We install solar plants on the roofs of farms, workshops and warehouses, and need our own three-phase string inverter to hang on an outside wall. Two fitters put it up, and one technician looks after it.

1. Volume is 4,000 a year. It sells in the middle of the market, so cost matters, but a site visit costs us more than a better part.
2. It takes ten strings of up to 1,100 V and 20 A each, on standard PV panel connectors, with the cables coming from below. The strings work in five pairs, each tracked by itself. Two pairs must deliver 40 A, the others at least 25 A.
3. It feeds 50 kW into a 230/400 V, 50 Hz grid. The site cable has 35 mm² cores with M8 lugs and comes through an M50 gland; a separate earth comes through an M25 gland.
4. At full power it loses no more than 3%.
5. It gives full power in air of 40 °C. Rain, dust and hosing must not reach the electronics (IP66).
6. On the wall it takes up at most 750 mm in width, 720 mm in height and 300 mm in depth.
7. It weighs at most 50 kg, and two people can get a firm hold of it.
8. It hangs on M8 anchors. The mount holds the unit and another 1,000 N.
9. Anyone can cut off all strings from outside, without a tool, with at most 3 N·m.
10. Cooling parts that wear out can be changed with a screwdriver, without opening the sealed electronics.
11. It reports over RS485, passed on from unit to unit through M12 plugs, and by radio.
12. It must pass IEC 62109.

The designer's answer:

## What 50 kW asks of the box

The grid current is 50,000 / (√3 × 400) = 72.2 A a phase; I size its path for 72.5 A. The trackers bring up to 3 × 32 + 2 × 40 = 176 A. I expect 1,200 W of loss at worst, from strings at 400 V, where the boost stages work hardest. The brief asks the mount to hold 50 kg × 9.81 + 1,000 = 1,490 N, but IEC 62109 asks for four times the weight: 4 × 50 × 9.81 = 1,962 N. I size it for the latter.

Heat, water and mass pull against each other, so I settle the cooling first.

## Getting 1,200 W out of a sealed box

| Option | At the brief's limits | Verdict |
|---|---|---|
| Fanless sink over the whole back | 62 fins, 2 × 85 × 720, on an 8 mm base weigh 32 kg; chokes need about 15 more | Leaves 3 kg for the rest |
| Duct behind the box, chokes inside the box | About 490 W through 0.73 m² of skin at 8 W/m²K: 84 K rise | Too hot |
| Duct behind, with sink and chokes in it | About 135 W stays inside: 23 K rise | Chosen |

The electronics sit in a sealed box, 105 to 264 mm from the wall plate. Behind it runs a wet duct with three 80 mm fans. Air crosses from left to right, so the fans come out sideways, clear of the string cables. If half of the fans' free 540 m³/h remains, the air warms by about 13 K.

Two partitions keep the lower two fans' air on the sink. The top fan serves the output chokes, and a baffle turns part of its air up past the boost chokes.

The five power modules lose 3 × 125 + 2 × 145 = 665 W. An extruded sink with gaps twelve times as deep as wide would hold about 24 fins, or 1.8 m². Skiving gives 37 fins of 0.8 mm at 5.5 mm pitch: 37 × 2 × 85 × 440 mm = 2.8 m².

## Chokes that stand in the rain

Each boost or output choke is potted in a ribbed aluminium pot, which closes a window in the box's back over an O-ring. A 3 mm cord in a 2.3 mm groove is squeezed 23%.

A boost choke has 48 turns on a 13 × 32 mm core with 2.8 mm of gap: µ0 × 48² × 416 mm² / 2.8 mm = 0.43 mH. From 400 to 800 V at 32 kHz the ripple is 200 V / (32 kHz × 0.43 mH) = 15 A. Its foil, 42 × 0.2 mm, carries 40 / 8.4 = 4.8 A/mm².

## Keeping water out and current in order

A cast box would need a very large die for 4,000 a year. I weld wrap, floor, back and flange from sheet instead. The cover's six screw dimples stop on the flange and leave 4 mm for a 6.5 mm foam gasket. Two glued stiffeners hold the long edges down between the screws.

Current runs from the sockets through two rotary isolators to the DC board, boost chokes, power board, output chokes, AC board and grid studs. The common minus crosses between boards in two copper pillars: 88 A / 50 mm² = 1.8 A/mm². An earthed carrier plate screens the upper boards from the power board.

One ten-pole isolator would reach 147 mm in from the wall, but the power board begins at 115 and the control board at 143. A six-pole and a four-pole switch reach 103 and 81 mm.

The grid studs stand in a well, 32 mm deep, that rises into the box. This leaves 96 mm between the M50 nut and the bars for bending 35 mm² cores.

## Hanging and lifting

Two hooks on a steel wall plate reach through the duct's back under two steel ears. Braces and handle straps carry the box. People lift at two hand holes, 90 × 36 mm, and two foot slots, 105 × 23 mm. The feet also shield the sockets.

At 981 N a hook, with the load in the middle of the ear's flat, its 60 × 2 mm root sees 981 × 11 / 40 = 270 MPa. If the ear bears on its front edge only, this rises to 981 × 15.5 / 40 = 380 MPa, and S355 yields at 355. The ears, 58 × 2 mm, then see 981 × 12 / 38.7 = 304 MPa, and DX51D has no guaranteed yield point. Before release hooks and ears must become 3 mm S355, which brings the hooks down to 981 × 16 / 90 = 174 MPa; they need a proof load too.

## Pieces and how they are made

| Pieces | Material | Process, and what it asks |
|---|---|---|
| Wrap, floor, shroud, baffle, gussets, braces, fan tray, fan plate, carrier, fan brackets | Aluminium 5052-H32 | Laser, with bends where needed; reliefs beside the shroud's long folds |
| Back, flange, partitions, grille, feet, straps, stiffeners | Aluminium 5052-H32 | Blanked; at most two folds |
| Cover | Aluminium 5052-H32 | One shallow draw, 20 mm deep |
| Wall plate; ears | S355; galvanised DX51D | Laser and bend, then hot-dip zinc; blanked and folded |
| Heat sink | Aluminium 6063-T6 | Skived, then milled and tapped blind |
| Pots, 5 + 3 | Aluminium A380 | Die cast; 1.5° draft, slides for the boost pots' end ribs |
| C-cores; core blocks | Amorphous ribbon; iron powder | Wound and cut; pressed |
| Coils | Copper foil | Wound |
| Filter chokes | Nanocrystalline ribbon, PA6, copper | Wound on moulded cases |
| Knobs, terminal block | PA6-GF30 V0 | Moulded with draft |
| Terminal cover, light window | PC V0 | Moulded |
| Grid bars; minus pillars | Copper ETP | Blanked and bent; turned; all tinned |
| Gaskets | Foam | Die cut |
| Boards | FR4 | Etched, assembled, coated |

I buy the power modules, capacitors, relays, sensors, arresters, isolators, fans, sockets, vent, seals and fasteners. The link uses film capacitors of 700 V in two banks, which share its 1,100 V and so see 550 V each.

## Order of assembly

1. Weld and coat the box. Fit the sink and the finished chokes from behind.
2. Fit sockets, vent and wired isolators, then the knobs.
3. Press the modules into the soldered power board and screw it in.
4. Add carrier, front inner fan, upper boards, grid terminals and leads, and last the rear inner fan.
5. Close both covers.
6. Fit shroud, grille, fan unit and feet. On site, lower the unit on to its wall plate and lock it with one screw.

## Check against the brief

| Need | Verdict |
|---|---|
| 1 Volume, cost | Processes suit 4,000 a year; not costed. The fans' life, and so the site visits, is still to be worked out |
| 2 Strings | Met by ratings: 20 sockets, five trackers, 2 × 40 A and 3 × 32 A |
| 3 Grid | M8 studs, M50 and M25 entries: met; 50 kW to be tested |
| 4 Loss | 1,200 / 51,200 = 2.3% estimated; to be tested |
| 5 Heat, IP66 | To be tested; IP66 holds for the box, not the duct |
| 6 Size | Met: 670 × 640 × 273 mm with wall plate and screw heads |
| 7 Mass, hold | Design figure 40 kg without wall plate; pieces and wires add up to nearer 46 kg with it. Under 50; to be weighed. Two hand holes and two foot slots to grip; two people have yet to try them |
| 8 Mount | M8 anchors: met, by three 20 × 9 mm slots. Hooks and ears must become thicker; then they, braces, straps and their fixings to be proof-loaded at 1,962 N before release; the model carries the same, as 1,570 N besides the unit's own 40 × 9.81 = 392 N |
| 9 Cut-off | Two knobs, 90° each, without a tool: met. The model puts 2.5 N·m on each; the bought switches' torque is to be measured |
| 10 Wearing parts | Duct fans: met, they come out as one unit after four screws and a plug. Inner fans: missed, as the cover has to come off; the model that follows still has these fans. Before release they must go, if the boards run at full power without them in 40 °C outside air, which may take larger parts; if they can't, the buyer has to say whether the cover may come off for them |
| 11 Reporting | Met: two RS485 sockets and a radio stick |
| 12 IEC 62109 | To be tested; off the boards' own faces, bare DC metal is laid out 8 mm from earthed metal |

Of these weak spots I accept the last two; the first two stay open:

- The AC filter choke runs at 72.5 / 12.6 = 5.8 A/mm², the highest of all the chokes. Its temperature has to be worked out; if it's too hot, it needs thicker wire.
- The string arresters clamp above the modules' 1,200 V; filter choke, input capacitor and link must take what passes. If a surge calculation leaves over 1,200 V at the modules, the filter chokes or input capacitors must grow; another arrester for 1,100 V would clamp too high as well.
- The rear isolator can be reached only once the front one is laid aside.
- The 24 V supply's soldered fuse lies behind the carrier, so it is changed with the power board.

design.py (build123d, millimetres) builds the pieces and their assembly, and ends with product, the parts list, where each made piece names the folder of its shop programs. Its other words: bodies: what moves as one, the first standing still; joins: how the copies of a body hold; joints: a tree, each at 0 in the pose drawn; holds_by: the pair that keeps a setting, or hand, or load; order: each copy with the way it comes from, and how far; show: about six seconds of the product at work; stands: false if it is held, hung or bolted down; mounted: what a wall, door or bench holds; in_place: wound, tied or threaded where it sits; yearly: how many are made in a year; spec: the ratings, loads, sizes and flows of such a product; drives: what moves each axis; tools: tool points with their payload; harnesses: wires and cables with their ends, holds and runs, cut to length. Part 1 of 5:

FILE: design.py
"""Three-phase string solar inverter, 50 kW, five trackers. x runs from the wall to the cover, y across, z up from the feet."""
import math
from collections import namedtuple

from build123d import *


HEIGHT, DEPTH = 640, 270
WIDTH = 670
THIN, SHEET, PLATE = 1.5, 2, 3  # sheet gauges
PLATE_BEND = 4  # inside radius; the thinner gauges bend at their thickness
CLEAR = {3: 3.4, 4: 4.5, 5: 5.5, 6: 6.6, 8: 8.4}  # clearance holes by thread
CLINCH = {4: (5.4, 7.9, 2), 5: (6.4, 8.7, 2), 6: (8.7, 11, 4)}  # clinch nuts: hole, body, height
Sealed = namedtuple("Sealed", "d hole shoulder high")  # closed-end clinch nuts
FLOOR_NUT, FOOT_NUT = Sealed(4, 6.4, 8, 11), Sealed(6, 8.8, 11, 13)
BACK_NUT = FLOOR_NUT._replace(high=6)  # a low type, made to order, to stay 8 from the live pins above it
SEALED_SHANK, SEALED_END = 1.4, 1
STANDOFF_D = {3: 4.2, 4: 7.1}
CLINCH_BITE, CLINCH_RING = 0.3, 0.8  # the serrated ring of closed-end nuts and blind standoffs: over the hole, and high
TOOTHED = {3: (3.2, 6, 0.4), 4: (4.3, 8, 0.5), 5: (5.3, 10, 0.6), 6: (6.4, 11, 0.7)}  # washers that lock screws and bond coated metal to earth
SPLIT, PLAIN = {4: (4.1, 7.6, 0.9), 5: (5.1, 9.2, 1.2)}, {4: (4.3, 9, 0.8), 6: (6.4, 12, 1.6)}  # washers: bore, outside, thickness
PANEL_PLAY = 0.3  # a panel hole over the thread that passes it
ROOT_R = 0.8  # inside corners of mouldings and castings

# Box
BOX_H, BOX_R, BOX_LOW, BACK_X = 512, 15, 96, 105
BOX_W = 590
BOX_TOP, BOX_Z, SIDE_Y = BOX_LOW + BOX_H, BOX_LOW + BOX_H / 2, BOX_W / 2
FLOOR_W = 546

# Cover
COVER_H, COVER_DEEP, COVER_R, COVER_EDGE = 583, 20, 40, 6
COVER_Z = HEIGHT - COVER_H / 2
DIMPLE_D, DIMPLE_DEEP, COVER_HOLE = 13, 4, 7  # the dimples bear on the flange and limit the gasket's squeeze
COVER_SCREWS = [(s * y, z) for s in (-1, 1) for y, z in ((311, -267.5), (318, 0), (311, 267.5))]  # from the cover's middle
FLANGE_X, FLANGE_INSET = DEPTH - SHEET - DIMPLE_DEEP - PLATE, 5
BOX_DEEP = FLANGE_X - BACK_X
GASKET_W, GASKET_T = 10, 6.5  # foam, free thickness: squeezed 38% at the screws, and 28% where the cover bows most
STIFFENER, STIFFENER_Z = (560, 20, 35), 240  # length, foot and leg; from the box's middle
WINDOW_L, WINDOW_W, WINDOW_LIP = 64, 14, 6

# Shroud
LEG_X, LEG_LOW, LEG_HIGH = 104, 160, 510  # the side legs' front edge, and their ends under the tray
CABLE_NOTCH_X = 99
HAND_X, HAND_Z, HAND_L, HAND_H, HAND_R = 52, 558.5, 90, 36, 6
SHROUD_LIP, RELIEF, RELIEF_DEEP, RELIEF_D = 19, 2, 11, 10
LIP_YS, LIP_HOLE = (-240, -80, 80, 240), 13
LIP_SCREWS = [(y, z) for z in (BOX_LOW + LIP_HOLE, BOX_TOP - LIP_HOLE) for y in LIP_YS]
ACCESS_D = 11  # holes that pass a screw and its driver
VENT_SLOT, VENT_PITCH, VENT_COUNT = (56, 5), 14, 33  # top and bottom
PARTITION_Y, PARTITION_L, PARTITION_W, PARTITION_LIP = 20, 530, 101.5, 18
PARTITION_HOLES = [(y, 10) for y in (-220, -75, 75, 220)]
STUD_D, STUD_L = 4, 10  # flush clinch studs

# Braces, which carry the box's weight to the shroud's back
BRACE_Y, BRACE_LIP, BRACE_HOLE, BRACE_R = 229, 21, 11, 3  # the web's middle; the lips' edges and holes from there
BRACE_LOW, BRACE_REAR_TOP, BRACE_FRONT_TOP = 117, 156, 172  # the lips' ends
BRACE_FOOT, BRACE_FOOT_XS, BRACE_STEP_X = 45, (10, 80), 90  # the step passes the shroud's lip
BRACE_STUD_ZS, BRACE_SCREW_ZS = (125, 148), (125, 153)

# Straps that the fingers lift by, behind the hand holes
STRAP_Y, STRAP_W, STRAP_R = 278, 28, 5
STRAP_Z, STRAP_HOLE, STRAP_TAB = HAND_Z + (HAND_H + PLATE) / 2, 14, 22  # its middle; the tabs' holes and ends from there

# Baffle and gussets, which tie the shroud's legs to its back
BAFFLE_Z, BAFFLE_H, BAFFLE_PLAY, BAFFLE_WING = LEG_HIGH, 29, 1.5, 251.5  # its underside; the leg along the boost pots' fins; the wings' inner edges
WELD_LIP, LEG_TAB_XS, TAB_R = 19, (20, 82), 3
GUSSET_Z, GUSSET_TAB_YS = 134, (8, 40)  # its middle; the rear tab, from the leg

# Fan tray and outlet grille
FAN_X, FAN_ZS = 50.5, (228.5, 334.5, 460.5)
TRAY_W, TRAY_H, TRAY_Z = 101, 388, FAN_ZS[1]
TRAY_SCREWS = [(x, z) for z in (-186, 186) for x in (-40.5, 40.5)]
OPENING_FLATS, OPENING_D, TRAY_STUDS = 93, 103, 82.5
TRAY_STANDOFF, TRAY_TAPPED = 8, 4
FAN_PLATE_RIM, FAN_PLATE_PLAY = 47, 2  # the rim from a fan's axis; the play to the legs' ends
FAN_PLATE_Y = -SIDE_Y - SHEET + TRAY_STANDOFF  # its outer face
FAN_LEAD_X, FAN_TIE_ZS, TIE_SLOT, TIE_PITCH = 96.5, (196, 262, 388), (2, 6), 6
GUARD_RINGS, GUARD_WIRE, GUARD_EYE = (29, 45, 60, 76), 1.6, 1.7
Fan = namedtuple("Fan", "side deep pitch bore hub blades")
DUCT_FAN = Fan(80, 38, 71.5, 76, 43, 5)
INNER_FAN = Fan(60, 25, 50, 57, 27, 7)
GRILLE_SLOT, GRILLE_PITCH, GRILLE_ROWS, GRILLE_LOW = (38, 7), (43, 10), 33, 185

# Feet
FOOT_X, FOOT_L, FOOT_LEG, FOOT_ARCH, FOOT_R = 94.5, 186, 39, 25, 9
FOOT_SLOT, FOOT_SLOT_Z, FOOT_SHOULDER = (105, 23), 57.5, 4.5
FOOT_Y, FOOT_FLANGE = 279, 29
FOOT_SCREW_Y, FOOT_SCREW_XS = 262, [FOOT_X + x for x in (-70, -30, 30, 70)]  # two through the shroud into a brace, two into the box

# Wall plate and hanging ears
HOOK_Y, HOOK_Z, HOOK_W, HOOK_REACH, HOOK_TIP = 200, 579, 60, 17.5, 12  # close under the shroud's top, which takes their pull
HOOK_LIFT, HOOK_WINDOW = HOOK_TIP + 2, (HOOK_W + 6, 52)  # the windows also take the anchors' heads
WALL_PLATE_W, WALL_PLATE_LOW, WALL_PLATE_R = 580, 477, 2
ANCHOR_YS, ANCHOR_Z, ANCHOR_SLOT = (-HOOK_Y, 0, HOOK_Y), 559, (20, 9)  # for M8 anchors
EAR_W, EAR_H, EAR_FOOT, EAR_HOLES = 58, 25, 13, [(y, 13) for y in (-20, 0, 20)]
LOCK_X, LOCK_Z, LOCK_TAB, LOCK_END, LOCK_HOLE = 17, 495, 30, 10, 7  # the wide hole takes up the play of the hooks

# Isolators
KNOB_XS, KNOB_Z, KNOB_D = (145.5, 206.5), 213, 48
Grip = namedtuple("Grip", "nose tip waist tail end")  # nose and tail are lengths from the axis, the others half widths
GRIP_BASE, GRIP_TOP = Grip(25, 2, 10.5, 34.5, 6.5), Grip(20, 1.5, 7.5, 30, 5)
KNOB_DISC, KNOB_H, KNOB_WALL, KNOB_GAP, KNOB_SCREW_Z = 9, 30, 2.5, 1, 12.5
INSERT_D, INSERT_L, INSERT_DRILL = 4, 4, 3.9
ISOLATOR_POLES, ISOLATOR_W, ISOLATOR_H, ISOLATOR_HEAD, POLE_PITCH, POLE_OFFSET = (6, 4), 50, 56, 35, 11, 14
CLAMP_W, CLAMP_WELL, CLAMP_SCREW = 14, (4, 2), 25.5  # a pole's clamps, the wells of their screws, and these from the axis
BUSH_D, BUSH_FLAT, SHAFT_D, SHAFT_FLATS, SHAFT_SEAT = 16, 7, 10, 7, 16
ISOLATOR_SEAL = 22  # the bore of the O-ring between the switch and the wall; its shaft is sealed in the bush
SHAFT_PLAY = (0.52, 0.12)  # in the knob's drafted seat: level with its rim, and at the shaft's tip

# Terminal cover and grid terminals
AC_X, AC_DEEP, AC_LOW, AC_STEP, AC_CHAMFER = 179, 141, 8, 4.5, (5.5, 11)
AC_Y, AC_W, AC_R, AC_WALL, AC_DRAFT, AC_STEP_X = 140, 216, 10, 3, 1, 150
AC_SCREWS, AC_POCKET = [(x, y) for x in (-65.5, 65.5) for y in (-88, 88)], 11  # the screws lie in open pockets of the long sides
AC_GASKET_T, AC_STOP, STOP_D = 3, 2, 9  # foam, and the bosses that limit its squeeze
GLAND_X, GLANDS = 200, [(-5, 50, 68), (60, 25, 40)]  # y from the cover's middle, thread, seat
BLOCK, BLOCK_WINDOW, BLOCK_PLAY, COLLAR_H = (133, 188, 5), (114, 156, 8), 1, 6
WELL_X = -4  # from the block's middle, clear of the cover's stiffener
WELL_DEEP = 32  # the studs stand in a well that rises into the box, so that 35 mm2 cores reach them on bends of three diameters
BLOCK_SCREWS = [(x, y) for x in (-40, 40) for y in (-87, 87)]
BAR_PITCH, BAR_W, BAR_T, STUD_X, BAR_SCREW_XS = 30, 16, 3, 144, (129, 200)  # a sunk screw on each side of the stud takes the cable's pull
BAR_YS = [k * BAR_PITCH for k in range(-2, 3)]  # L1, L2, L3, N, PE
BLOCK_Z = BOX_LOW - AC_STOP - AC_WALL  # the underside of the block's flange
BAR_Z = BLOCK_Z + WELL_DEEP  # the well's roof
BAR_SCREWS = [(x, y) for y in BAR_YS for x in BAR_SCREW_XS]
BAR_END, BAR_SCREW_HOLE, BAR_SINK_D, BAR_BOLT_HOLE = 5.5, 4, 7.4, 6
BAR_STUD_Z, BAR_STUD_L = 145, 15  # the earth bar's own stud for the lead to the box, below the AC board's edge
BAR_SCREW = (3.5, 13, 7)  # thread, length and head, which lies 0.2 under the lug's seat
POLE_BARRIER, HEAD_POCKET, HEAD_CAP = (68, 2.6, 28), (13.5, 6.2), (18.4, 5.5)  # the barriers end with the lugs; hexagons: across flats, and high
SCREW_BOSS, SCREW_PILOT = (8, 10.5), (3.1, 2.9, 11)  # diameters and height

# Sockets, vent and earth studs
PV_XS, PV_YS = (135, 168), [-236 + 24 * k for k in range(10)]  # minus row, plus row
PV_THREAD, PV_TAIL, SIGNAL_THREAD, SIGNAL_TAIL, VENT_THREAD = 12, 14, 16, 15, 12
SIGNAL_SOCKETS = [(124, 16), (147, 2), (170, 16)]  # x, y: RS485 in, RS485 on to the next unit, radio stick
FAN_SOCKET = (-262, 140)  # y, z
MOUNT_W, MOUNT_H, MOUNT_PITCH = 19, 5, 85
FLOOR_MOUNTS = [(KNOB_XS[1] + s * POLE_OFFSET, y) for s, y in ((-1, -170), (1, -150), (-1, -100), (1, -100))]  # x, y
FAN_MOUNTS, BOOST_MOUNTS = [(-30 - k * MOUNT_PITCH, 128) for k in range(3)], [(-110, 492), (-17, 464)]  # y, z
BACK_MOUNTS = FAN_MOUNTS + BOOST_MOUNTS
MOUNTS = FLOOR_MOUNTS + BACK_MOUNTS
VENT_AT, EARTH_STUDS = (170, 560), [(200, 135), (160, 135), (235, 550)]  # x, z on the right wall; the first stud points out, the others in
COVER_STUD, WELD_STUD = (215, 550), (7.5, 1, 12)  # y, z on the cover's inside; the flange across and high, and the length
PLASTIC_NUT, BRASS_NUT = (12, 17, 5), (16, 19, 2.8)  # panel nuts: thread, across flats, height
NECK_CORD, NECK_GROOVE = 1.5, (2, 1.15)  # the O-ring under each socket's and plug's head

# Heat sink and power modules
SINK_Y, SINK_Z, SINK_L, SINK_W, SINK_BASE = 53, 281, 440, 204, 12
FIN_T, FIN_H, FIN_PITCH, FIN_COUNT = 0.8, 85, 5.5, 37
SINK_WINDOW, SINK_SEAL = (396, 136), (428, 168, 14)
SINK_SCREWS = [(y, z) for z in (-76, 76) for y in (-206, -120, -40, 40, 120, 206)] + [(-206, 0), (206, 0)]
SINK_TAP_D, SINK_THREAD, SINK_DRILL_D, SINK_DRILL = 5, 8.8, 4.2, 10.2
CORD, GROOVE_W, GROOVE_DEEP = 3, 4, 2.3  # O-rings of sink and pots
MODULE, MODULE_HOLES, MODULE_EAR, MODULE_DOME, MODULE_LID = (62, 122, 17), (50, 110), 4.5, 1, 14  # standard face: module 17
PIN_D, PIN_PITCH, DRIVER_PITCH, GATE_OFFSET = 1, 4, 11.5, 4
PIN_EYE = 1.2
PIN_ROW, PIN_PAIR = [k * PIN_PITCH for k in range(-2, 3)], (-PIN_PITCH / 2, PIN_PITCH / 2)
GATE_PINS = [[(s * DRIVER_PITCH + t * u, 0) for u in (GATE_OFFSET, GATE_OFFSET + PIN_PITCH)] for s in (-1, 1) for t in (-1, 1)]  # gate, emitter
SHARED_PINS = {"plus": [(-27, v - 32) for v in PIN_ROW], "minus": [(27, v - 32) for v in PIN_ROW], "thermistor": [(u, 35) for u in PIN_PAIR]}
BRIDGE_PINS = {**SHARED_PINS, "gates": sum(GATE_PINS, []), "outputs": [(u, 56) for u in PIN_ROW], "middle": [(u, -54) for u in PIN_ROW]}
BOOSTER_PINS = {**SHARED_PINS, "gates": sum(GATE_PINS[:3], []), "outputs": [(3 * PIN_PITCH * k + u, 56) for k in (-1, 0, 1) for u in PIN_PAIR]}
MODULE_YS = [SINK_Y + 80 * k for k in range(-2, 3)]
BRIDGE_YS, BOOSTER_YS = MODULE_YS[::2], MODULE_YS[1::2]
BRIDGES, BOOSTERS = ([(y, SINK_Z) for y in ys] for ys in (BRIDGE_YS, BOOSTER_YS))

Choke = namedtuple("Choke", "name ys z room deep fin build strip stub gap blocks block foil turns coil wound")  # coil and wound: a winding's length and build
BOOST = Choke("Boost", ys=[100 * k for k in range(-2, 3)], z=543, room=(80, 66), deep=56, fin=16,  # 420 uH at 32 kHz
              build=13, strip=32, stub=22.5, gap=0.7, blocks=1, block=4, foil=(42, 0.2), turns=24, coil=44, wound=6)
OUTPUT = Choke("Output", ys=BRIDGE_YS, z=441, room=(122, 80), deep=73, fin=18,  # 290 uH at 16 kHz
               build=16, strip=45, stub=27, gap=0.8, blocks=3, block=8, foil=(70, 0.3), turns=22, coil=72, wound=8)
RIB_PITCH, RIB_COUNT = 11.5, 4
SLIDE_W, SLIDE_IN = 68, 5  # the band that a slide forms, and how far it reaches round the corners
POT_WALL, POT_FLANGE, POT_R, POT_DRAFT, POT_FIN, POT_FIN_PITCH, POT_FINS = 3, 5, 8, 1.5, 3.2, 10, 7
POT_RIM, POT_SCREW, POT_SEAL = (9.5, 12), (4, 7), 5  # flange edge, screws and groove, from the mouth
CORE_R, BAND = 2, (12.7, 0.3)
SLEEVE_PLAY, SLEEVE_T, COIL_GAP, COIL_TOP, POTTING_LEVEL = 0.5, 1, 1, -4, -1
CHEEK_T, CHEEK_PLAY = 1, 0.3  # the play round the core and in the pot
TAIL_W, TAIL_T, TAIL_FOOT, TAIL_H, TAIL_OUT = 10, 2, 48, 23, 5  # the last from the coil's end
LINK_W, LINK_L, LINK_T = 14, 44, 1.5

# Boards, each as y0, y1, z0, z1
POWER_BOARD, DC_BOARD, AC_BOARD = (-178, 284, 150, 406), (-284, -15, 320, 520), (40, 284, 152, 440)
CONTROL_BOARD, LIGHT_BOARD = (-150, 25, 170, 272), (-34, 34, 320, 376)
POWER_APRON = (-82, 268, 138, POWER_BOARD[2])  # the power board reaches down here for the bleeders and its lower posts
POWER_T, UPPER_T, SIGNAL_T, FILM_T, FILM_RIM = 2, 2.4, 1.6, 0.5, 2  # the film overhangs the carrier's edges
BOARD_R, BOARD_HOLE = 3, 4.3
PILLAR_D, PILLAR_BORE, PILLAR_HEAD, PILLAR_CHAMFER = 10, 6, (12, 6), 0.3  # the head across and high
POWER_X = BACK_X + MODULE[2] + MODULE_DOME
POST_L, POST_STUB, POST_TAPPED, UPPER_STANDOFF, TERMINAL = 60, 8, 10, 12, 12
CARRIER_X = POWER_X + POWER_T + POST_L
FILM_TOP, UPPER_X = CARRIER_X + SHEET + FILM_T, CARRIER_X + UPPER_STANDOFF
POWER_TOP, UPPER_TOP, CONTROL_TOP = POWER_X + POWER_T, UPPER_X + UPPER_T, UPPER_X + SIGNAL_T
BAR_X, PILLAR_L = UPPER_TOP + TERMINAL, UPPER_TOP - POWER_TOP - TERMINAL  # the pillars' length under the head
CARRIER = [(-288, 316), (-166, 316), (-166, 274), (-146, 274), (-146, 192), (-178, 192), (-178, 150),
           (-82, 150), (-82, 138), (268, 138), (268, 150), (286, 150), (286, 440), (-13, 440), (-13, 522), (-288, 522)]
SIGNAL_TIE, INPUT_TIE = (-10, 146), (-156, 286)
FEED_TIES, PHASE_TIES = [(y, 546) for y in (-165, -95, -23, 100)], [(-55, 500), (36, 484), (100, 484)]
CARRIER_TIES, FINGER_W = [*FEED_TIES, *PHASE_TIES, INPUT_TIE], 20  # fingers reach up to the ties beyond the edge
GROMMET_AT, GROMMET_HOLE, GROMMET_BORE = (22, 296), 14, 10
POWER_POSTS = [(-166, 163)] + [(-72 + 110 * k, 145) for k in range(4)] + [(y, 381) for y in (-166, 86, 276)]
BACK_POSTS = [(-280, 370), (-280, 484), (-30, 484)]
TRACKER_PITCH, PHASE_PITCH = 46, 70
TRACKER_YS, PHASE_YS = [-258 + TRACKER_PITCH * k for k in range(5)], [92 + PHASE_PITCH * k for k in range(3)]
DC_EARTH_HOLES, AC_EARTH_HOLES = [(y + TRACKER_PITCH / 2, 368.5) for y in TRACKER_YS[:-1]], [(276, 185)]
DC_HOLES = DC_EARTH_HOLES + [(y, 513.5) for y in (-243, -151, -59)]
AC_HOLES = AC_EARTH_HOLES + [(48, 185), (48, 300), (48, 430), (104, 303), (276, 272), (276, 430)]
CONTROL_HOLES = [(y, 176) for y in (-144, -80, 19)] + [(y, 266) for y in (-128, -10, 19)]
LIGHT_HOLES = [(0, 327), (0, 369)]
DC_RESTS = [(y, 325.5) for y in TRACKER_YS]  # nylon posts, where no earthed one may stand
AC_RESTS = [(y + 16, 433) for y in PHASE_YS] + [(214, 303), (125, 158), (185, 158)]
RESTS = DC_RESTS + AC_RESTS
REST_STANDOFF, REST_STUB, REST_TAPPED = 3, 5, 7  # flush standoffs carry them
REST_L = UPPER_STANDOFF - REST_STANDOFF
POWER_RESTS = [(y, POWER_POSTS[-1][1]) for y in (-82, -52, 1.5, 133, 238)]  # nylon too; they take the push on the power board's terminals
LOW_STANDOFF, LOW_TAPPED = 8, 6  # blind standoffs in the box's back carry them
POWER_REST_L = POWER_X - BACK_X - LOW_STANDOFF
FRONT_BRACKET, REAR_BRACKET = (20.5, 408), (255, 463.5)  # the inner fans' outlets; the rear fan hangs behind the carrier, and is screwed on from the front
BRACKET_H, BRACKET_HOLES = 35, [(10.5, v) for v in (-12, 12)]
BRACKET_SCREWS = [*[(FRONT_BRACKET[0] + u, FRONT_BRACKET[1] + v) for u, v in BRACKET_HOLES],
                  *[(REAR_BRACKET[0] + v, REAR_BRACKET[1] - u) for u, v in BRACKET_HOLES]]
FAN_TAB, FAN_TAB_GAP = (62, 30), 3.5  # the carrier's tab for it, above the AC board, ends short of the bracket's fold

# Headers, each as y, z on its own board and on the control board
GATE_HEADERS, SUPPLY_HEADERS = [(y, 242) for y in (-165, -142)], [(-152, 222), (-141, 198)]
DC_HEADERS, AC_HEADERS, LIGHT_HEADERS = [(-33, z) for z in (329, 264)], [(y, 236) for y in (48, 13)], [(-16, 325), (4, 264)]
INNER_FAN_HEADERS, FAN_HEADER, STICK_HEADER, BUS_HEADER = [(48, 364), (276, 414)], (-56, 176), (-20, 176), (0, 176)

# Heavy parts on the boards
Leaded = namedtuple("Leaded", "size pins")  # pins: u, v, diameter, from pin 1 on
PIN_PLAY, PIN_L = 0.3, POWER_T + 1
BOARD_TERMINAL = Leaded((TERMINAL,) * 3, [(4.4 * i, 4.4 * j, 1.5) for i in (-1, 0, 1) for j in (-1, 0, 1) if i or j])
LINK_CAP = Leaded((42.5, 57.5, 56), [(u, v, 1.2) for v in (26.25, -26.25) for u in (-10.15, 10.15)])
FILM_CAP = Leaded((41.5, 24, 39), [(u, 0, 1.2) for u in (-18.75, 18.75)])
UPRIGHT_CAP = Leaded((24, 41.5, 39), [(v, u, d) for u, v, d in FILM_CAP.pins])
SNUBBER_CAP = UPRIGHT_CAP._replace(size=(20, 41.5, 40))  # leaves 6 round the modules' pins for the press's anvil
FILTER_CAP = Leaded((57.5, 35, 45), [(u, 0, 1.2) for u in (-26.25, 26.25)])
RELAY = Leaded((33, 38, 40), [(u, -16, 0.8) for u in (-5, 5)] + [(u, v, 2.5) for u in (-10, 10) for v in (3.5, 8, 12.5)])
SENSOR = Leaded((26, 16, 20), [(-11, v, 0.5) for v in (-2, 0, 2)] + [(3.5 * k, v, 2) for v in (-5.5, 5.5) for k in range(4)])
ARC_SENSOR = Leaded((22, 14, 20), [(-9, v, 0.6) for v in (-2.5, 2.5)] + [(u, v, 2.2) for v in (-4.5, 4.5) for u in (3, 7)])
LEAK_SENSOR = Leaded((86, 22, 30), [(-40, v, 0.5) for v in (-3, -1, 1, 3)]
                     + [(25 * k + u, v, 3.5) for v in (-7, 7) for k in (-1, 0, 1) for u in (-2.75, 2.75)])
DC_VARISTOR = Leaded((40, 20, 50), [(-11.5, -6, 2), (11.5, -6, 2), (0, -1.5, 2), (0, 3.5, 0.6), (0, 6, 0.6)])  # minus, plus, earth, status contact
AC_VARISTOR = Leaded((23, 9, 28), [(-5, 2, 1), (5, -2, 1)])
Ring = namedtuple("Ring", "name outside bore high wire bow turns span windings")  # common-mode chokes, by their cased cores; windings as angle and hand
DC_RING = Ring("DC", 34, 18, 15, 3, 0.8, 4, 108, ((0, 1), (180, -1)))
AC_RING = Ring("AC", 60, 36, 25, 4, 1.05, 4, 72, ((210, 1), (90, 1), (330, -1)))
CASE_WALL, CASE_PLAY, RING_BASE = 1, 0.9, 1.6
WIRE_BEND = 1.25  # inside radius in diameters; the wire bows off the case between its corners

# Their places, each as y, z
LINK_PITCH, LINK_COUNT = 44, 10
LINK_CAPS = [(-138 + LINK_PITCH * k, 182) for k in range(LINK_COUNT)]
SNUBBERS = [(y + s * 10.5, 254) for y in MODULE_YS for s in (-1, 1)]
BOOST_TERMINALS = [(y, 395) for y in (-64, -12, 15, 119, 147)]
PHASE_TERMINALS = [(y + 15, 366) for y in BRIDGE_YS]
PILLARS, MID_TERMINAL, STAR_TERMINAL = [(-38, 378), (-38, 395)], (13, 262), (50, 338)
BARRIER_Z = 302  # gate drivers, their supplies and the transformer stand across this line; below it the power board is live
SUPPLY_AT = (265.5, BARRIER_Z)
BARRIER_SLOT = (9, 1.6)  # lengthens the creepage path under each gate supply
BARRIER_SLOTS = [(y + 2 * s * DRIVER_PITCH + 2, BARRIER_Z + 0.8) for y in MODULE_YS for s in (-1, 0, 1) if y in BRIDGE_YS or not s]
TEST_RELAYS = [(-148, z) for z in (286, 394)]  # they switch the insulation test's resistors, from plus and from minus, to earth
RELAY_SLOTS = [(y + 5, z) for y, z in TEST_RELAYS]  # between the two pins of each contact
DC_INPUTS = [(y + s * TRACKER_PITCH / 4, 332) for y in TRACKER_YS for s in (-1, 1)]  # minus, plus
DC_VARISTORS, AC_VARISTORS = [(y, 349) for y in TRACKER_YS], [(y, 203) for y in (202, 226, 250)]
DC_RINGS, ARC_SENSORS, INPUT_CAPS, TRACKER_SENSORS, DC_OUTPUTS = (
    [(y + u, z) for y in TRACKER_YS] for u, z in ((0, 392), (2, 422), (0, 443), (4, 466), (9, 483)))
AC_INPUTS, PHASE_SENSORS, FILTER_CAPS = ([(y, z) for y in PHASE_YS] for z in (426, 406, 376))
RELAYS = [(y + s * PHASE_PITCH / 4, 335) for y in PHASE_YS for s in (-1, 1)]
LEAK_SENSOR_AT, AC_RING_AT, GRID_CAPS = (150, 272), (150, 215), [(y, 238) for y in (214, 240, 266)]
AC_OUTPUTS = [(AC_Y + y, 163) for y in BAR_YS]
POWER_LUGS, DC_LUGS, AC_LUGS = BOOST_TERMINALS + PHASE_TERMINALS + [MID_TERMINAL], DC_INPUTS + DC_OUTPUTS, AC_INPUTS + [STAR_TERMINAL]
TERMINALS = POWER_LUGS + DC_LUGS + AC_LUGS + PILLARS + AC_OUTPUTS

# Tube lugs, and the way each points from its terminal
Lug = namedtuple("Lug", "name mm2 stud wide t reach tube bore")
DC_LUG, AC_LUG = Lug("DC lug", 10, 5, 11, 1.8, 21, 6.5, 4.5), Lug("AC lug", 16, 5, 12, 2, 24, 7.5, 5.5)
STAR_LUG, EARTH_LUG = Lug("Star lug", 4, 5, 9, 1.6, 16, 5, 3), AC_LUG._replace(name="Earth lug", stud=6)
BOND_LUG = Lug("Bond lug", 6, 6, 11, 1.7, 20, 5.5, 3.8)
LUGS = {place: (kind, angle) for places, kind, angle in (
    (BOOST_TERMINALS + DC_OUTPUTS, DC_LUG, 90), (DC_INPUTS, DC_LUG, 270), (PHASE_TERMINALS, AC_LUG, 130), (AC_INPUTS, AC_LUG, 90),
    ([MID_TERMINAL], STAR_LUG, 90), ([STAR_TERMINAL], STAR_LUG, 270)) for place in places}
SPRING_WASHER, EARTH_WASHER, EARTH_NUT = (5.3, 11, 1.2), (6.4, 14, 1.5), (6, 10, 5.2)

# Flyback transformer of the 24 V supply
ETD, ETD_WINDOW, ETD_GAP, ETD_LIFT = (34.2, 10.8, 17.3), (26.3, 12.1), 0.8, 2  # one half; standard face: ETD core 34
FORMER_BORE, FORMER_TUBE, FORMER_FLANGE, FORMER_L, WINDING_L = 11.3, 13.4, 25.2, 23.2, 21  # standard face: ETD bobbin 34
FORMER_ROWS, FORMER_Z = 22.86, ETD_LIFT + ETD[2] - ETD_WINDOW[1]
FORMER = Leaded((34, 28, 8), [(5.08 * k, row * FORMER_ROWS / 2, 1) for k, row in ((0, -1), (2, -1), (2, 1), (1, 1), (-1, 1), (-2, 1), (-2, -1))])
SUPPLY_BUILDS = {  # all wires are triple-insulated; the split primary keeps the leakage low
    "primary": 1.2, "barrier": 0.2, "secondary": 2.8, "outer barrier": 0.2, "outer primary": 1.2, "wrap": 0.2}

UP, DOWN = (Align.CENTER, Align.CENTER, Align.MIN), (Align.CENTER, Align.CENTER, Align.MAX)


# Places: a piece's own z points the way that the function is named

def front(x, y, z):
    return Location(Plane((x, y, z), (0, 1, 0), (1, 0, 0)))


def rear(x, y, z):
    return Location(Plane((x, y, z), (0, -1, 0), (-1, 0, 0)))


def left(x, y, z):
    return Location(Plane((x, y, z), (1, 0, 0), (0, -1, 0)))


def right(x, y, z):
    return Location(Plane((x, y, z), (-1, 0, 0), (0, 1, 0)))


def down(x, y, z):
    return Location(Plane((x, y, z), (1, 0, 0), (0, 0, -1)))


def about(points, u, v):
    return [(a - u, b - v) for a, b in points]


def polar(r, angle):
    return r * math.cos(math.radians(angle)), r * math.sin(math.radians(angle))


def corners(w, h):
    return [(s * w / 2, t * h / 2) for t in (-1, 1) for s in (-1, 1)]


def middle(board):
    return (board[0] + board[1]) / 2, (board[2] + board[3]) / 2


def pierce(points, d):
    """Round holes in the open sketch."""
    with Locations(*points):
        Circle(d / 2, mode=Mode.SUBTRACT)


def bent(path, t, r):
    """The section of sheet t thick, bent to the inside radius r along the middle line path."""
    with BuildLine() as line:
        FilletPolyline(*path, radius=r + t / 2)
    skin = line.wire().offset_2d(t / 2, side=Side.LEFT, closed=False)
    other = line.wire().offset_2d(t / 2, side=Side.RIGHT, closed=False)
    ends = [Edge.make_line(p, min((other @ 0, other @ 1), key=lambda q: (q - p).length)) for p in (skin @ 0, skin @ 1)]
    section = Face(Wire([*skin.edges(), *other.edges(), *ends]))
    return section if section.normal_at().Z > 0 else -section


def creases(part, inside):
    """The edges at which two faces form an inside or an outside corner, without those on z = 0, where the tool parts."""
    sides = {}
    for face in part.faces():
        for edge in face.edges():
            sides.setdefault(edge, []).append(face.normal_at(edge @ 0.5))
    sharp = {edge: n for edge, n in sides.items() if len(n) == 2 and n[0].get_angle(n[1]) > 30 and abs(edge.center().Z) > 0.01}
    return [edge for edge, (a, b) in sharp.items() if part.solid().is_inside(edge @ 0.5 + 0.1 * (a - b)) == inside]


def roots(faces):
    """The edges at which ribs and bosses rise from the level ones among these faces."""
    return [edge for face in faces.filter_by(Plane.XY) for wire in face.inner_wires() for edge in wire.edges()]


def band(w, h, r, t):
    """A rounded frame t wide, w by h outside."""
    with BuildSketch() as frame:
        RectangleRounded(w, h, r)
        RectangleRounded(w - 2 * t, h - 2 * t, r - t, mode=Mode.SUBTRACT)
    return frame.sketch


def pot_screws(c):
    return corners(c.room[0] + 2 * POT_SCREW[0], c.room[1] + 2 * POT_SCREW[1])


POT_SCREWS = [(y + u, c.z + v) for c in (BOOST, OUTPUT) for y in c.ys for u, v in pot_screws(c)]
MODULE_SCREWS = [(y + u, SINK_Z + v) for y in MODULE_YS for u, v in corners(*MODULE_HOLES)]
PARTITIONS = [(SINK_Z + s * (SINK_W / 2 + 2), s) for s in (-1, 1)]  # the face toward the sink, and the way its lip points
PARTITION_STUDS = [(PARTITION_Y + y, z + s * v) for z, s in PARTITIONS for y, v in PARTITION_HOLES]
EAR_STUDS = [(s * HOOK_Y + y, HOOK_Z + v) for s in (-1, 1) for y, v in EAR_HOLES]
BRACE_STUDS = [(s * (BRACE_Y + BRACE_HOLE), z) for s in (-1, 1) for z in BRACE_STUD_ZS]
BRACE_SCREWS = [(s * (BRACE_Y - BRACE_HOLE), z) for s in (-1, 1) for z in BRACE_SCREW_ZS]
STRAP_STUDS = [(s * STRAP_Y, STRAP_Z + STRAP_HOLE) for s in (-1, 1)]
STRAP_SCREWS = [(s * STRAP_Y, STRAP_Z - STRAP_HOLE) for s in (-1, 1)]
SHROUD_STUDS = {  # with the thickness that each holds
    **dict.fromkeys(PARTITION_STUDS, THIN), **dict.fromkeys(EAR_STUDS + BRACE_STUDS, SHEET), **dict.fromkeys(STRAP_STUDS, PLATE)}
SHROUD_SCREWS = LIP_SCREWS + BRACE_SCREWS
BACK_SCREWS = POT_SCREWS + SHROUD_SCREWS + STRAP_SCREWS
FAN_CENTRES = [(0, z - TRAY_Z) for z in FAN_ZS]
TRAY_STANDOFFS = [(u, z + v) for _, z in FAN_CENTRES for u, v in corners(TRAY_STUDS, TRAY_STUDS)]
FAN_SCREWS = [(u, z + v) for _, z in FAN_CENTRES for u, v in corners(DUCT_FAN.pitch, DUCT_FAN.pitch)]
UPPER_HOLES = DC_HOLES + AC_HOLES + CONTROL_HOLES + LIGHT_HOLES


# The box and its cover

def make_box_wrap():
    with BuildPart() as wrap:
        with BuildSketch():
            add(band(BOX_W, BOX_H, BOX_R, SHEET))
            with Locations((0, -BOX_H / 2)):
                Rectangle(FLOOR_W, 4 * SHEET, mode=Mode.SUBTRACT)
        extrude(amount=BOX_DEEP)
        with BuildSketch(Plane.YZ.offset(-SIDE_Y)):  # a flat keeps each isolator from turning
            with Locations(*[(KNOB_Z - BOX_Z, x - BACK_X) for x in KNOB_XS]):
                Circle((BUSH_D + PANEL_PLAY) / 2)
                with Locations((BUSH_FLAT + PANEL_PLAY / 2 + BUSH_D / 2, 0)):
                    Rectangle(BUSH_D, BUSH_D, mode=Mode.SUBTRACT)
        extrude(amount=SHEET, mode=Mode.SUBTRACT)
        with BuildSketch(Plane.YZ.offset(SIDE_Y)):  # vent and earth studs
            for places, d in (([VENT_AT], VENT_THREAD + PANEL_PLAY), (EARTH_STUDS, EARTH_LUG.stud)):
                with Locations(*[(z - BOX_Z, x - BACK_X) for x, z in places]):
                    Circle(d / 2)
        extrude(amount=-SHEET, mode=Mode.SUBTRACT)
    return wrap.part


def block_window(less=0):
    w, h, r = BLOCK_WINDOW
    with BuildSketch() as window, Locations((WELL_X, 0)):
        RectangleRounded(w - 2 * less, h - 2 * less, r - less)
    return window.sketch


def make_box_floor():
    with BuildPart() as floor:
        with BuildSketch():
            Rectangle(BOX_DEEP, FLOOR_W, align=(Align.MIN, Align.CENTER))
            pierce([(x - BACK_X, y) for x in PV_XS for y in PV_YS], PV_THREAD + PANEL_PLAY)
            pierce(about(SIGNAL_SOCKETS, BACK_X, 0), SIGNAL_THREAD + PANEL_PLAY)
            pierce([(x - BACK_X, s * FOOT_SCREW_Y) for s in (-1, 1) for x in FOOT_SCREW_XS[2:]], FOOT_NUT.hole)
            with Locations((AC_X - BACK_X, AC_Y)):
                add(block_window(), mode=Mode.SUBTRACT)
                pierce(AC_SCREWS + BLOCK_SCREWS, FLOOR_NUT.hole)
        extrude(amount=SHEET)
    return floor.part


def make_box_back():
    with BuildPart() as back:
        with BuildSketch():
            RectangleRounded(BOX_W - 2 * SHEET, BOX_H - 2 * SHEET, BOX_R - SHEET)
            with Locations((0, -BOX_Z)):
                with Locations((SINK_Y, SINK_Z)):
                    RectangleRounded(*SINK_WINDOW, 5, mode=Mode.SUBTRACT)
                    pierce(SINK_SCREWS, CLEAR[5])
                for c in (BOOST, OUTPUT):
                    with Locations(*[(y, c.z) for y in c.ys]):
                        RectangleRounded(c.room[0] - 6, c.room[1] - 6, 5, mode=Mode.SUBTRACT)
                pierce(BACK_SCREWS, BACK_NUT.hole)
                pierce(POWER_POSTS + BACK_POSTS + POWER_RESTS, STANDOFF_D[4])
                pierce([FAN_SOCKET], SIGNAL_THREAD + PANEL_PLAY)
        extrude(amount=PLATE)
    return back.part


def make_box_flange():
    with BuildPart() as flange:
        with BuildSketch():
            RectangleRounded(WIDTH - 2 * FLANGE_INSET, COVER_H - 2 * FLANGE_INSET, COVER_R - FLANGE_INSET)
            with Locations((0, BOX_Z - COVER_Z)):
                RectangleRounded(BOX_W - 2 * SHEET, BOX_H - 2 * SHEET, BOX_R - SHEET, mode=Mode.SUBTRACT)
            pierce(COVER_SCREWS, CLINCH[6][0])
        extrude(amount=PLATE)
    return flange.part


def cover_form(inset, deep):
    """The solid under the cover's outer skin (inset 0) or inner skin (inset SHEET). The face lies on z = 0."""
    seat = DIMPLE_D / 2 + inset * math.tan(math.radians(22.5))
    with BuildPart() as form:
        with BuildSketch(Plane.XY.offset(-deep)):
            RectangleRounded(WIDTH - 2 * inset, COVER_H - 2 * inset, COVER_R - inset)
        extrude(amount=deep - inset)
        fillet(form.edges().group_by(Axis.Z)[-1], COVER_EDGE - inset)
        with Locations(*[(y, z, -inset) for y, z in COVER_SCREWS]):
            Cone(seat, seat + DIMPLE_DEEP, DIMPLE_DEEP, align=DOWN, mode=Mode.SUBTRACT)
    return form.part


def make_cover():
    with BuildPart() as cover:
        add(cover_form(0, COVER_DEEP))
        add(cover_form(SHEET, COVER_DEEP), mode=Mode.SUBTRACT)
        with BuildSketch():
            SlotOverall(WINDOW_L, WINDOW_W)
            with Locations(*COVER_SCREWS):
                Circle(COVER_HOLE / 2)
        extrude(amount=-COVER_DEEP, mode=Mode.SUBTRACT)
    return cover.part


def make_cover_gasket():
    """At its free thickness; in the product it stands in the middle of its gap."""
    with BuildPart() as gasket:
        extrude(band(BOX_W + 2 * GASKET_W, BOX_H + 2 * GASKET_W, BOX_R + GASKET_W, GASKET_W), GASKET_T)
    return gasket.part


def make_cover_stiffener():  # keeps the gasket squeezed along the edges that have no screws
    length, foot, leg = STIFFENER
    with BuildPart() as stiffener:
        with BuildSketch(Plane.YZ):
            add(bent([(foot, THIN / 2), (THIN / 2, THIN / 2), (THIN / 2, leg)], THIN, THIN))
        extrude(amount=length / 2, both=True)
        chamfer(stiffener.edges().filter_by(Axis.Y).group_by(Axis.Z)[-1], leg / 2)
    return stiffener.part


def make_light_window():
    with BuildPart() as window:
        with BuildSketch():
            SlotOverall(WINDOW_L + 2 * WINDOW_LIP, WINDOW_W + 2 * WINDOW_LIP)
        extrude(amount=-THIN)
        with BuildSketch():
            SlotOverall(WINDOW_L - 0.4, WINDOW_W - 0.4)
        extrude(amount=SHEET)
    return window.part


# The air duct

def make_shroud():
    fold, half, skin = 2 * THIN, SIDE_Y - BOX_R, (BOX_H - THIN) / 2
    lip, flat = BOX_H / 2 - SHROUD_LIP, BACK_X - THIN / 2
    with BuildPart() as shroud:
        extrude(band(BOX_W, BOX_H, BOX_R, THIN), LEG_X)
        with Locations((0, (LEG_LOW + LEG_HIGH) / 2 - BOX_Z, 0)):  # inlet and outlet
            Box(BOX_W, LEG_HIGH - LEG_LOW, LEG_X, align=UP, mode=Mode.SUBTRACT)
        with BuildSketch(Plane.XZ), Locations((0, 0), (0, BACK_X)):  # room for the long folds, and reliefs beside them
            Rectangle(2 * half, 2 * (fold + 1))
            with GridLocations(2 * half - RELIEF, 0, 2, 1):
                Rectangle(RELIEF, 2 * RELIEF_DEEP)
        extrude(amount=BOX_H / 2, both=True, mode=Mode.SUBTRACT)
        with Locations((-SIDE_Y, BOX_R + RELIEF - BOX_H / 2, CABLE_NOTCH_X)):
            Box(2 * fold, LEG_LOW - BOX_LOW, BOX_R, align=(Align.CENTER, Align.MIN, Align.MIN), mode=Mode.SUBTRACT)
        with BuildSketch(Plane.YZ):
            add(bent([(-lip, flat), (-skin, flat), (-skin, THIN / 2), (skin, THIN / 2), (skin, flat), (lip, flat)], THIN, THIN))
        extrude(amount=half - RELIEF, both=True)
        with BuildSketch():
            RectangleRounded(BOX_W - 2 * THIN - 1, BOX_H - 2 * fold - 2 * RELIEF, BOX_R - 2)
        extrude(amount=THIN)
        with BuildSketch(Plane.YZ):
            with Locations((HAND_Z - BOX_Z, HAND_X)):
                RectangleRounded(HAND_H, HAND_L, HAND_R)
            with Locations(*[(TRAY_Z + z - BOX_Z, FAN_X + x) for x, z in TRAY_SCREWS]):
                Circle(CLINCH[4][0] / 2)
        extrude(amount=SIDE_Y, both=True, mode=Mode.SUBTRACT)
        with BuildSketch(Plane.XZ):  # vents above, drains below, and the reliefs' round ends
            with Locations((0, BACK_X / 2)), GridLocations(VENT_PITCH, 0, VENT_COUNT, 1):
                SlotOverall(*VENT_SLOT, rotation=90)
            with Locations((0, BACK_X / 2)), GridLocations(2 * half - RELIEF_D, BACK_X - 2 * RELIEF_DEEP, 2, 2):
                Circle(RELIEF_D / 2)
        extrude(amount=BOX_H / 2, both=True, mode=Mode.SUBTRACT)
        with BuildSketch(Plane.XZ.offset(BOX_H / 2)):
            with Locations(*[(s * FOOT_SCREW_Y, x) for s in (-1, 1) for x in FOOT_SCREW_XS[:2]]):
                Circle(CLEAR[6] / 2)
        extrude(amount=-THIN, mode=Mode.SUBTRACT)
        with BuildSketch():  # ways for the driver, the wall plate's hooks and the anchors' heads
            with Locations(*about(SHROUD_SCREWS + STRAP_SCREWS, 0, BOX_Z)):
                Circle(ACCESS_D / 2)
            with Locations(*[(y, HOOK_Z + SHEET / 2 - BOX_Z) for y in ANCHOR_YS]):
                RectangleRounded(*HOOK_WINDOW, 3, align=(Align.CENTER, Align.MAX))
        extrude(amount=THIN, mode=Mode.SUBTRACT)
        with Locations(*[(y, z - BOX_Z, BACK_X) for y, z in LIP_SCREWS]):
            Hole(CLEAR[5] / 2, THIN)
        with Locations(*[(y, z - BOX_Z, THIN) for y, z in SHROUD_STUDS]):
            Hole(STUD_D / 2, THIN)
    return shroud.part


def make_partition():
    with BuildPart() as partition:
        with BuildSketch(Plane.YZ):
            add(bent([(PARTITION_LIP, THIN / 2), (THIN / 2, THIN / 2), (THIN / 2, PARTITION_W)], THIN, THIN))
        extrude(amount=PARTITION_L / 2, both=True)
        with Locations(*PARTITION_HOLES):
            Hole(CLEAR[STUD_D] / 2)
    return partition.part


def make_baffle():  # leads the top fan's air through the boost pots' fins; its underside lies on z = 0
    skin, fold, side, (rear_x, front_x) = THIN / 2, 2 * THIN, SIDE_Y - THIN, LEG_TAB_XS
    face, edge = BACK_X - BOOST.deep - POT_WALL - BOOST.fin - BAFFLE_PLAY, THIN + fold
    with BuildPart() as baffle:
        with BuildSketch() as shelf:
            with Locations((edge, 0)):
                Rectangle(BACK_X - BAFFLE_PLAY - edge, 2 * (side - fold), align=(Align.MIN, Align.CENTER))
            with Locations((face - fold, 0)):
                Rectangle(BACK_X, 2 * BAFFLE_WING, align=(Align.MIN, Align.CENTER), mode=Mode.SUBTRACT)
            fillet(shelf.vertices(), TAB_R)
        extrude(amount=THIN)
        for x, s, high, half in ((THIN + skin, 1, THIN - WELD_LIP, SIDE_Y - BOX_R), (face - skin, -1, BAFFLE_H, BAFFLE_WING - 2 * TAB_R)):
            with BuildSketch(Plane.XZ):
                add(bent([(x + s * fold, skin), (x, skin), (x, high)], THIN, THIN))
            extrude(amount=half, both=True)
        with BuildSketch(Plane.YZ.offset(rear_x)):  # tabs on the upper legs
            add([bent([(s * (side - skin - fold), skin), (s * (side - skin), skin), (s * (side - skin), WELD_LIP)], THIN, THIN) for s in (-1, 1)])
        extrude(amount=front_x - rear_x)
    return baffle.part


def make_leg_gusset():  # for a lower leg, which lies on y = 0
    skin, fold, (rear_x, front_x), (near, far) = THIN / 2, 2 * THIN, LEG_TAB_XS, GUSSET_TAB_YS
    edge = THIN + fold
    with BuildPart() as gusset:
        with BuildSketch():
            Polygon((edge, fold), (front_x, fold), (front_x, near), (edge + near, far), (edge, far), align=None)
        extrude(amount=THIN)
        with BuildSketch(Plane.YZ.offset(rear_x)):
            add(bent([(skin + fold, skin), (skin, skin), (skin, WELD_LIP)], THIN, THIN))
        extrude(amount=front_x - rear_x)
        with BuildSketch(Plane.XZ.offset(-far)):
            add(bent([(edge + skin, skin), (THIN + skin, skin), (THIN + skin, WELD_LIP)], THIN, THIN))
        extrude(amount=far - near)
    return gusset.part


def make_right_brace():  # the web's middle lies on y = 0; its foot shares the foot's rear screws
    back, face, floor = THIN + SHEET / 2, BACK_X - SHEET / 2, BOX_LOW + THIN + SHEET / 2  # the middles of the lips and the foot
    (heel, toe), fold = BRACE_FOOT_XS, 1.5 * SHEET
    with BuildPart() as brace:
        with BuildSketch(Plane.XZ) as web:
            Polygon((back + fold, BRACE_REAR_TOP), (back + fold, BRACE_LOW), (heel, floor + fold), (toe, floor + fold), (BRACE_STEP_X, BRACE_LOW),
                    (face - fold, BRACE_LOW), (face - fold, BRACE_FRONT_TOP), (BRACE_STEP_X, BRACE_FRONT_TOP), align=None)
            fillet(web.vertices().group_by(Axis.X)[-2], 2 * BRACE_R)
        extrude(amount=SHEET / 2, both=True)
        for x, s, top in ((back, 1, BRACE_REAR_TOP), (face, -1, BRACE_FRONT_TOP)):
            with BuildSketch(Plane.XY.offset(BRACE_LOW)):
                add(bent([(x + 2 * s * fold, 0), (x, 0), (x, s * BRACE_LIP)], SHEET, SHEET))
            extrude(amount=top - BRACE_LOW)
        with BuildSketch(Plane.YZ.offset(heel)):
            add(bent([(0, floor + 2 * fold), (0, floor), (BRACE_FOOT, floor)], SHEET, SHEET))
        extrude(amount=toe - heel)
        for y, across in ((-BRACE_LIP, Axis.X), (BRACE_LIP, Axis.X), (BRACE_FOOT, Axis.Z)):
            fillet(brace.edges().filter_by(across).filter_by_position(Axis.Y, y - 1, y + 1), BRACE_R)
        with BuildSketch(Plane.YZ):
            with Locations(*[(BRACE_HOLE, z) for z in BRACE_STUD_ZS], *[(-BRACE_HOLE, z) for z in BRACE_SCREW_ZS]):
                Circle(CLEAR[4] / 2)
        extrude(amount=BACK_X, mode=Mode.SUBTRACT)
        with Locations(*[(x, FOOT_SCREW_Y - BRACE_Y, floor) for x in FOOT_SCREW_XS[:2]]):
            Hole(CLINCH[6][0] / 2, SHEET)
    return brace.part


def make_left_brace():
    with BuildPart() as brace:
        mirror(make_right_brace(), Plane.XZ)
    return brace.part


def make_handle_strap():  # its underside lies flush with the top of the hand hole
    back, face = THIN + PLATE / 2, BACK_X - PLATE / 2
    with BuildPart() as strap:
        with BuildSketch(Plane.XZ):
            add(bent([(back, STRAP_TAB), (back, 0), (face, 0), (face, -STRAP_TAB)], PLATE, PLATE_BEND))
        extrude(amount=STRAP_W / 2, both=True)
        low, *_, high = strap.edges().filter_by(Axis.X).group_by(Axis.Z)
        fillet(low + high, STRAP_R)
        with Locations(front(back, 0, STRAP_HOLE), front(face, 0, -STRAP_HOLE)):
            Hole(CLEAR[4] / 2, PLATE)
    return strap.part


def make_fan_tray():
    with BuildSketch() as opening:
        Circle(OPENING_D / 2)
        Rectangle(OPENING_FLATS, OPENING_FLATS, mode=Mode.INTERSECT)
    with BuildPart() as tray:
        with BuildSketch():
            RectangleRounded(TRAY_W, TRAY_H, 2)
            with Locations(*FAN_CENTRES):
                add(opening.sketch, mode=Mode.SUBTRACT)
            pierce(TRAY_SCREWS, CLEAR[4])
            pierce(TRAY_STANDOFFS, STANDOFF_D[3])
        extrude(amount=SHEET)
    return tray.part

def make_fan_plate():  # it reaches on to the box, so that no air comes back beside the tray
    with BuildPart() as plate:
        with BuildSketch():
            with Locations((-FAN_PLATE_RIM, (LEG_LOW + LEG_HIGH) / 2 - TRAY_Z)):
                RectangleRounded(FAN_PLATE_RIM + LEG_X - FAN_X, LEG_HIGH - LEG_LOW - 2 * FAN_PLATE_PLAY, 3, align=(Align.MIN, Align.CENTER))
            pierce(FAN_CENTRES, DUCT_FAN.bore)
            pierce(FAN_SCREWS, CLEAR[4])
            pierce(TRAY_STANDOFFS, CLEAR[3])
            with Locations(*[(FAN_LEAD_X - FAN_X, z - TRAY_Z) for z in FAN_TIE_ZS]), GridLocations(TIE_PITCH, 0, 2, 1):  # for cable ties
                Rectangle(*TIE_SLOT, mode=Mode.SUBTRACT)
        extrude(amount=THIN)
    return plate.part


def grille_slots():
    slots = [(s * GRILLE_PITCH[0] / 2, GRILLE_LOW + k * GRILLE_PITCH[1]) for s in (-1, 1) for k in range(GRILLE_ROWS)]
    return [(x, z - TRAY_Z) for x, z in slots if x > 0 or abs(z - LOCK_Z) > LOCK_TAB / 2]


def make_outlet_grille():
    with BuildPart() as grille:
        with BuildSketch():
            RectangleRounded(TRAY_W, TRAY_H, 2)
            with Locations(*grille_slots()):
                SlotOverall(*GRILLE_SLOT, mode=Mode.SUBTRACT)
            pierce(TRAY_SCREWS, CLEAR[4])
            pierce([(LOCK_X - FAN_X, LOCK_Z - TRAY_Z)], CLINCH[5][0])
            with Locations((-TRAY_W / 2, LOCK_Z - HOOK_LIFT / 2 - TRAY_Z)):  # room for the lock tab's bend
                RectangleRounded(6, LOCK_TAB + HOOK_LIFT + 2 * RELIEF, 1, mode=Mode.SUBTRACT)
        extrude(amount=THIN)
    return grille.part


# Feet and wall mount

def make_foot():
    """The web's outer face lies on y = 0 and the flange points to +y."""
    top, half, arch = BOX_LOW - PLATE - PLATE_BEND, FOOT_L / 2, FOOT_L / 2 - FOOT_LEG
    with BuildPart() as foot:
        with BuildSketch(Plane.XZ) as web:
            Polygon((-half, top), (-half, 0), (-arch, 0), (-arch, FOOT_ARCH), (arch, FOOT_ARCH), (arch, 0), (half, 0), (half, top), align=None)
            fillet(web.vertices().filter_by_position(Axis.Y, 0, FOOT_ARCH), FOOT_R)
            fillet(web.vertices().group_by(Axis.Y)[-1], PLATE)
            with Locations((0, FOOT_SLOT_Z)):
                SlotOverall(*FOOT_SLOT, mode=Mode.SUBTRACT)
        extrude(amount=-PLATE)
        with BuildSketch(Plane.YZ):
            add(bent([(PLATE / 2, top - 1), (PLATE / 2, BOX_LOW - PLATE / 2), (FOOT_FLANGE, BOX_LOW - PLATE / 2)], PLATE, PLATE_BEND))
        extrude(amount=half - FOOT_SHOULDER, both=True)
        with Locations(*[(x - FOOT_X, FOOT_Y - FOOT_SCREW_Y, BOX_LOW) for x in FOOT_SCREW_XS]):
            Hole(CLEAR[6] / 2, PLATE)
    return foot.part


def make_wall_plate():  # the hooks' shelves lie on y = 0, the face toward the shroud on z = 0
    low, skin, side = WALL_PLATE_LOW - HOOK_Z, -SHEET / 2, SIDE_Y + THIN + SHEET / 2
    with BuildPart() as plate:
        with BuildSketch():
            with Locations((0, low)):
                RectangleRounded(WALL_PLATE_W, -low - 3 * SHEET, WALL_PLATE_R, align=(Align.CENTER, Align.MIN))
            with Locations(*[(y, ANCHOR_Z - HOOK_Z) for y in ANCHOR_YS]):
                SlotOverall(*ANCHOR_SLOT, mode=Mode.SUBTRACT)
        extrude(amount=-SHEET)
        with BuildSketch(Plane.YZ.offset(-HOOK_Y), Plane.YZ.offset(HOOK_Y)):
            add(bent([(-4 * SHEET, skin), (skin, skin), (skin, HOOK_REACH), (HOOK_TIP, HOOK_REACH)], SHEET, SHEET))
        extrude(amount=HOOK_W / 2, both=True)
        with BuildSketch(Plane.XZ.offset(HOOK_Z - LOCK_Z)):
            add(bent([(WALL_PLATE_W / 2 - 1, skin), (side, skin), (side, LOCK_X + LOCK_END)], SHEET, SHEET))
        extrude(amount=LOCK_TAB / 2, both=True)
        fillet(plate.edges().filter_by(Axis.Z).group_by(Axis.Y)[-1] + plate.edges().filter_by(Axis.X).group_by(Axis.Z)[-1], 2 * WALL_PLATE_R)
        with Locations(Location((side, LOCK_Z - HOOK_Z, LOCK_X), (0, 90, 0))):
            Hole(LOCK_HOLE / 2, SHEET)
    return plate.part


def make_hanging_ear():
    with BuildPart() as ear:
        with BuildSketch(Plane.YZ):
            add(bent([(EAR_H, SHEET / 2), (SHEET / 2, SHEET / 2), (SHEET / 2, EAR_FOOT)], SHEET, SHEET))
        extrude(amount=EAR_W / 2, both=True)
        with Locations(*EAR_HOLES):
            Hole(CLEAR[STUD_D] / 2)
    return ear.part


# Isolator knobs

def grip_outline(sizes, inset=0):
    nose, tip, waist, tail, end = sizes
    nose, tip, waist, tail, end = nose - 1.4 * inset, max(tip - inset, 1), waist - inset, tail - inset, end - inset
    with BuildSketch() as outline:
        with BuildLine():
            for s in (-1, 1):
                TangentArc((s * waist, 0), (s * tip, nose), tangent=(0, 1))
                TangentArc((s * waist, 0), (s * end, -tail), tangent=(0, -1))
            Line((-tip, nose), (tip, nose))
            Line((-end, -tail), (end, -tail))
        make_face()
    return outline.sketch


def shaft_section(play=0):
    with BuildSketch() as section:
        Circle((SHAFT_D + play) / 2)
        Rectangle(2 * SHAFT_D, SHAFT_FLATS + play, mode=Mode.INTERSECT)
    return section.sketch
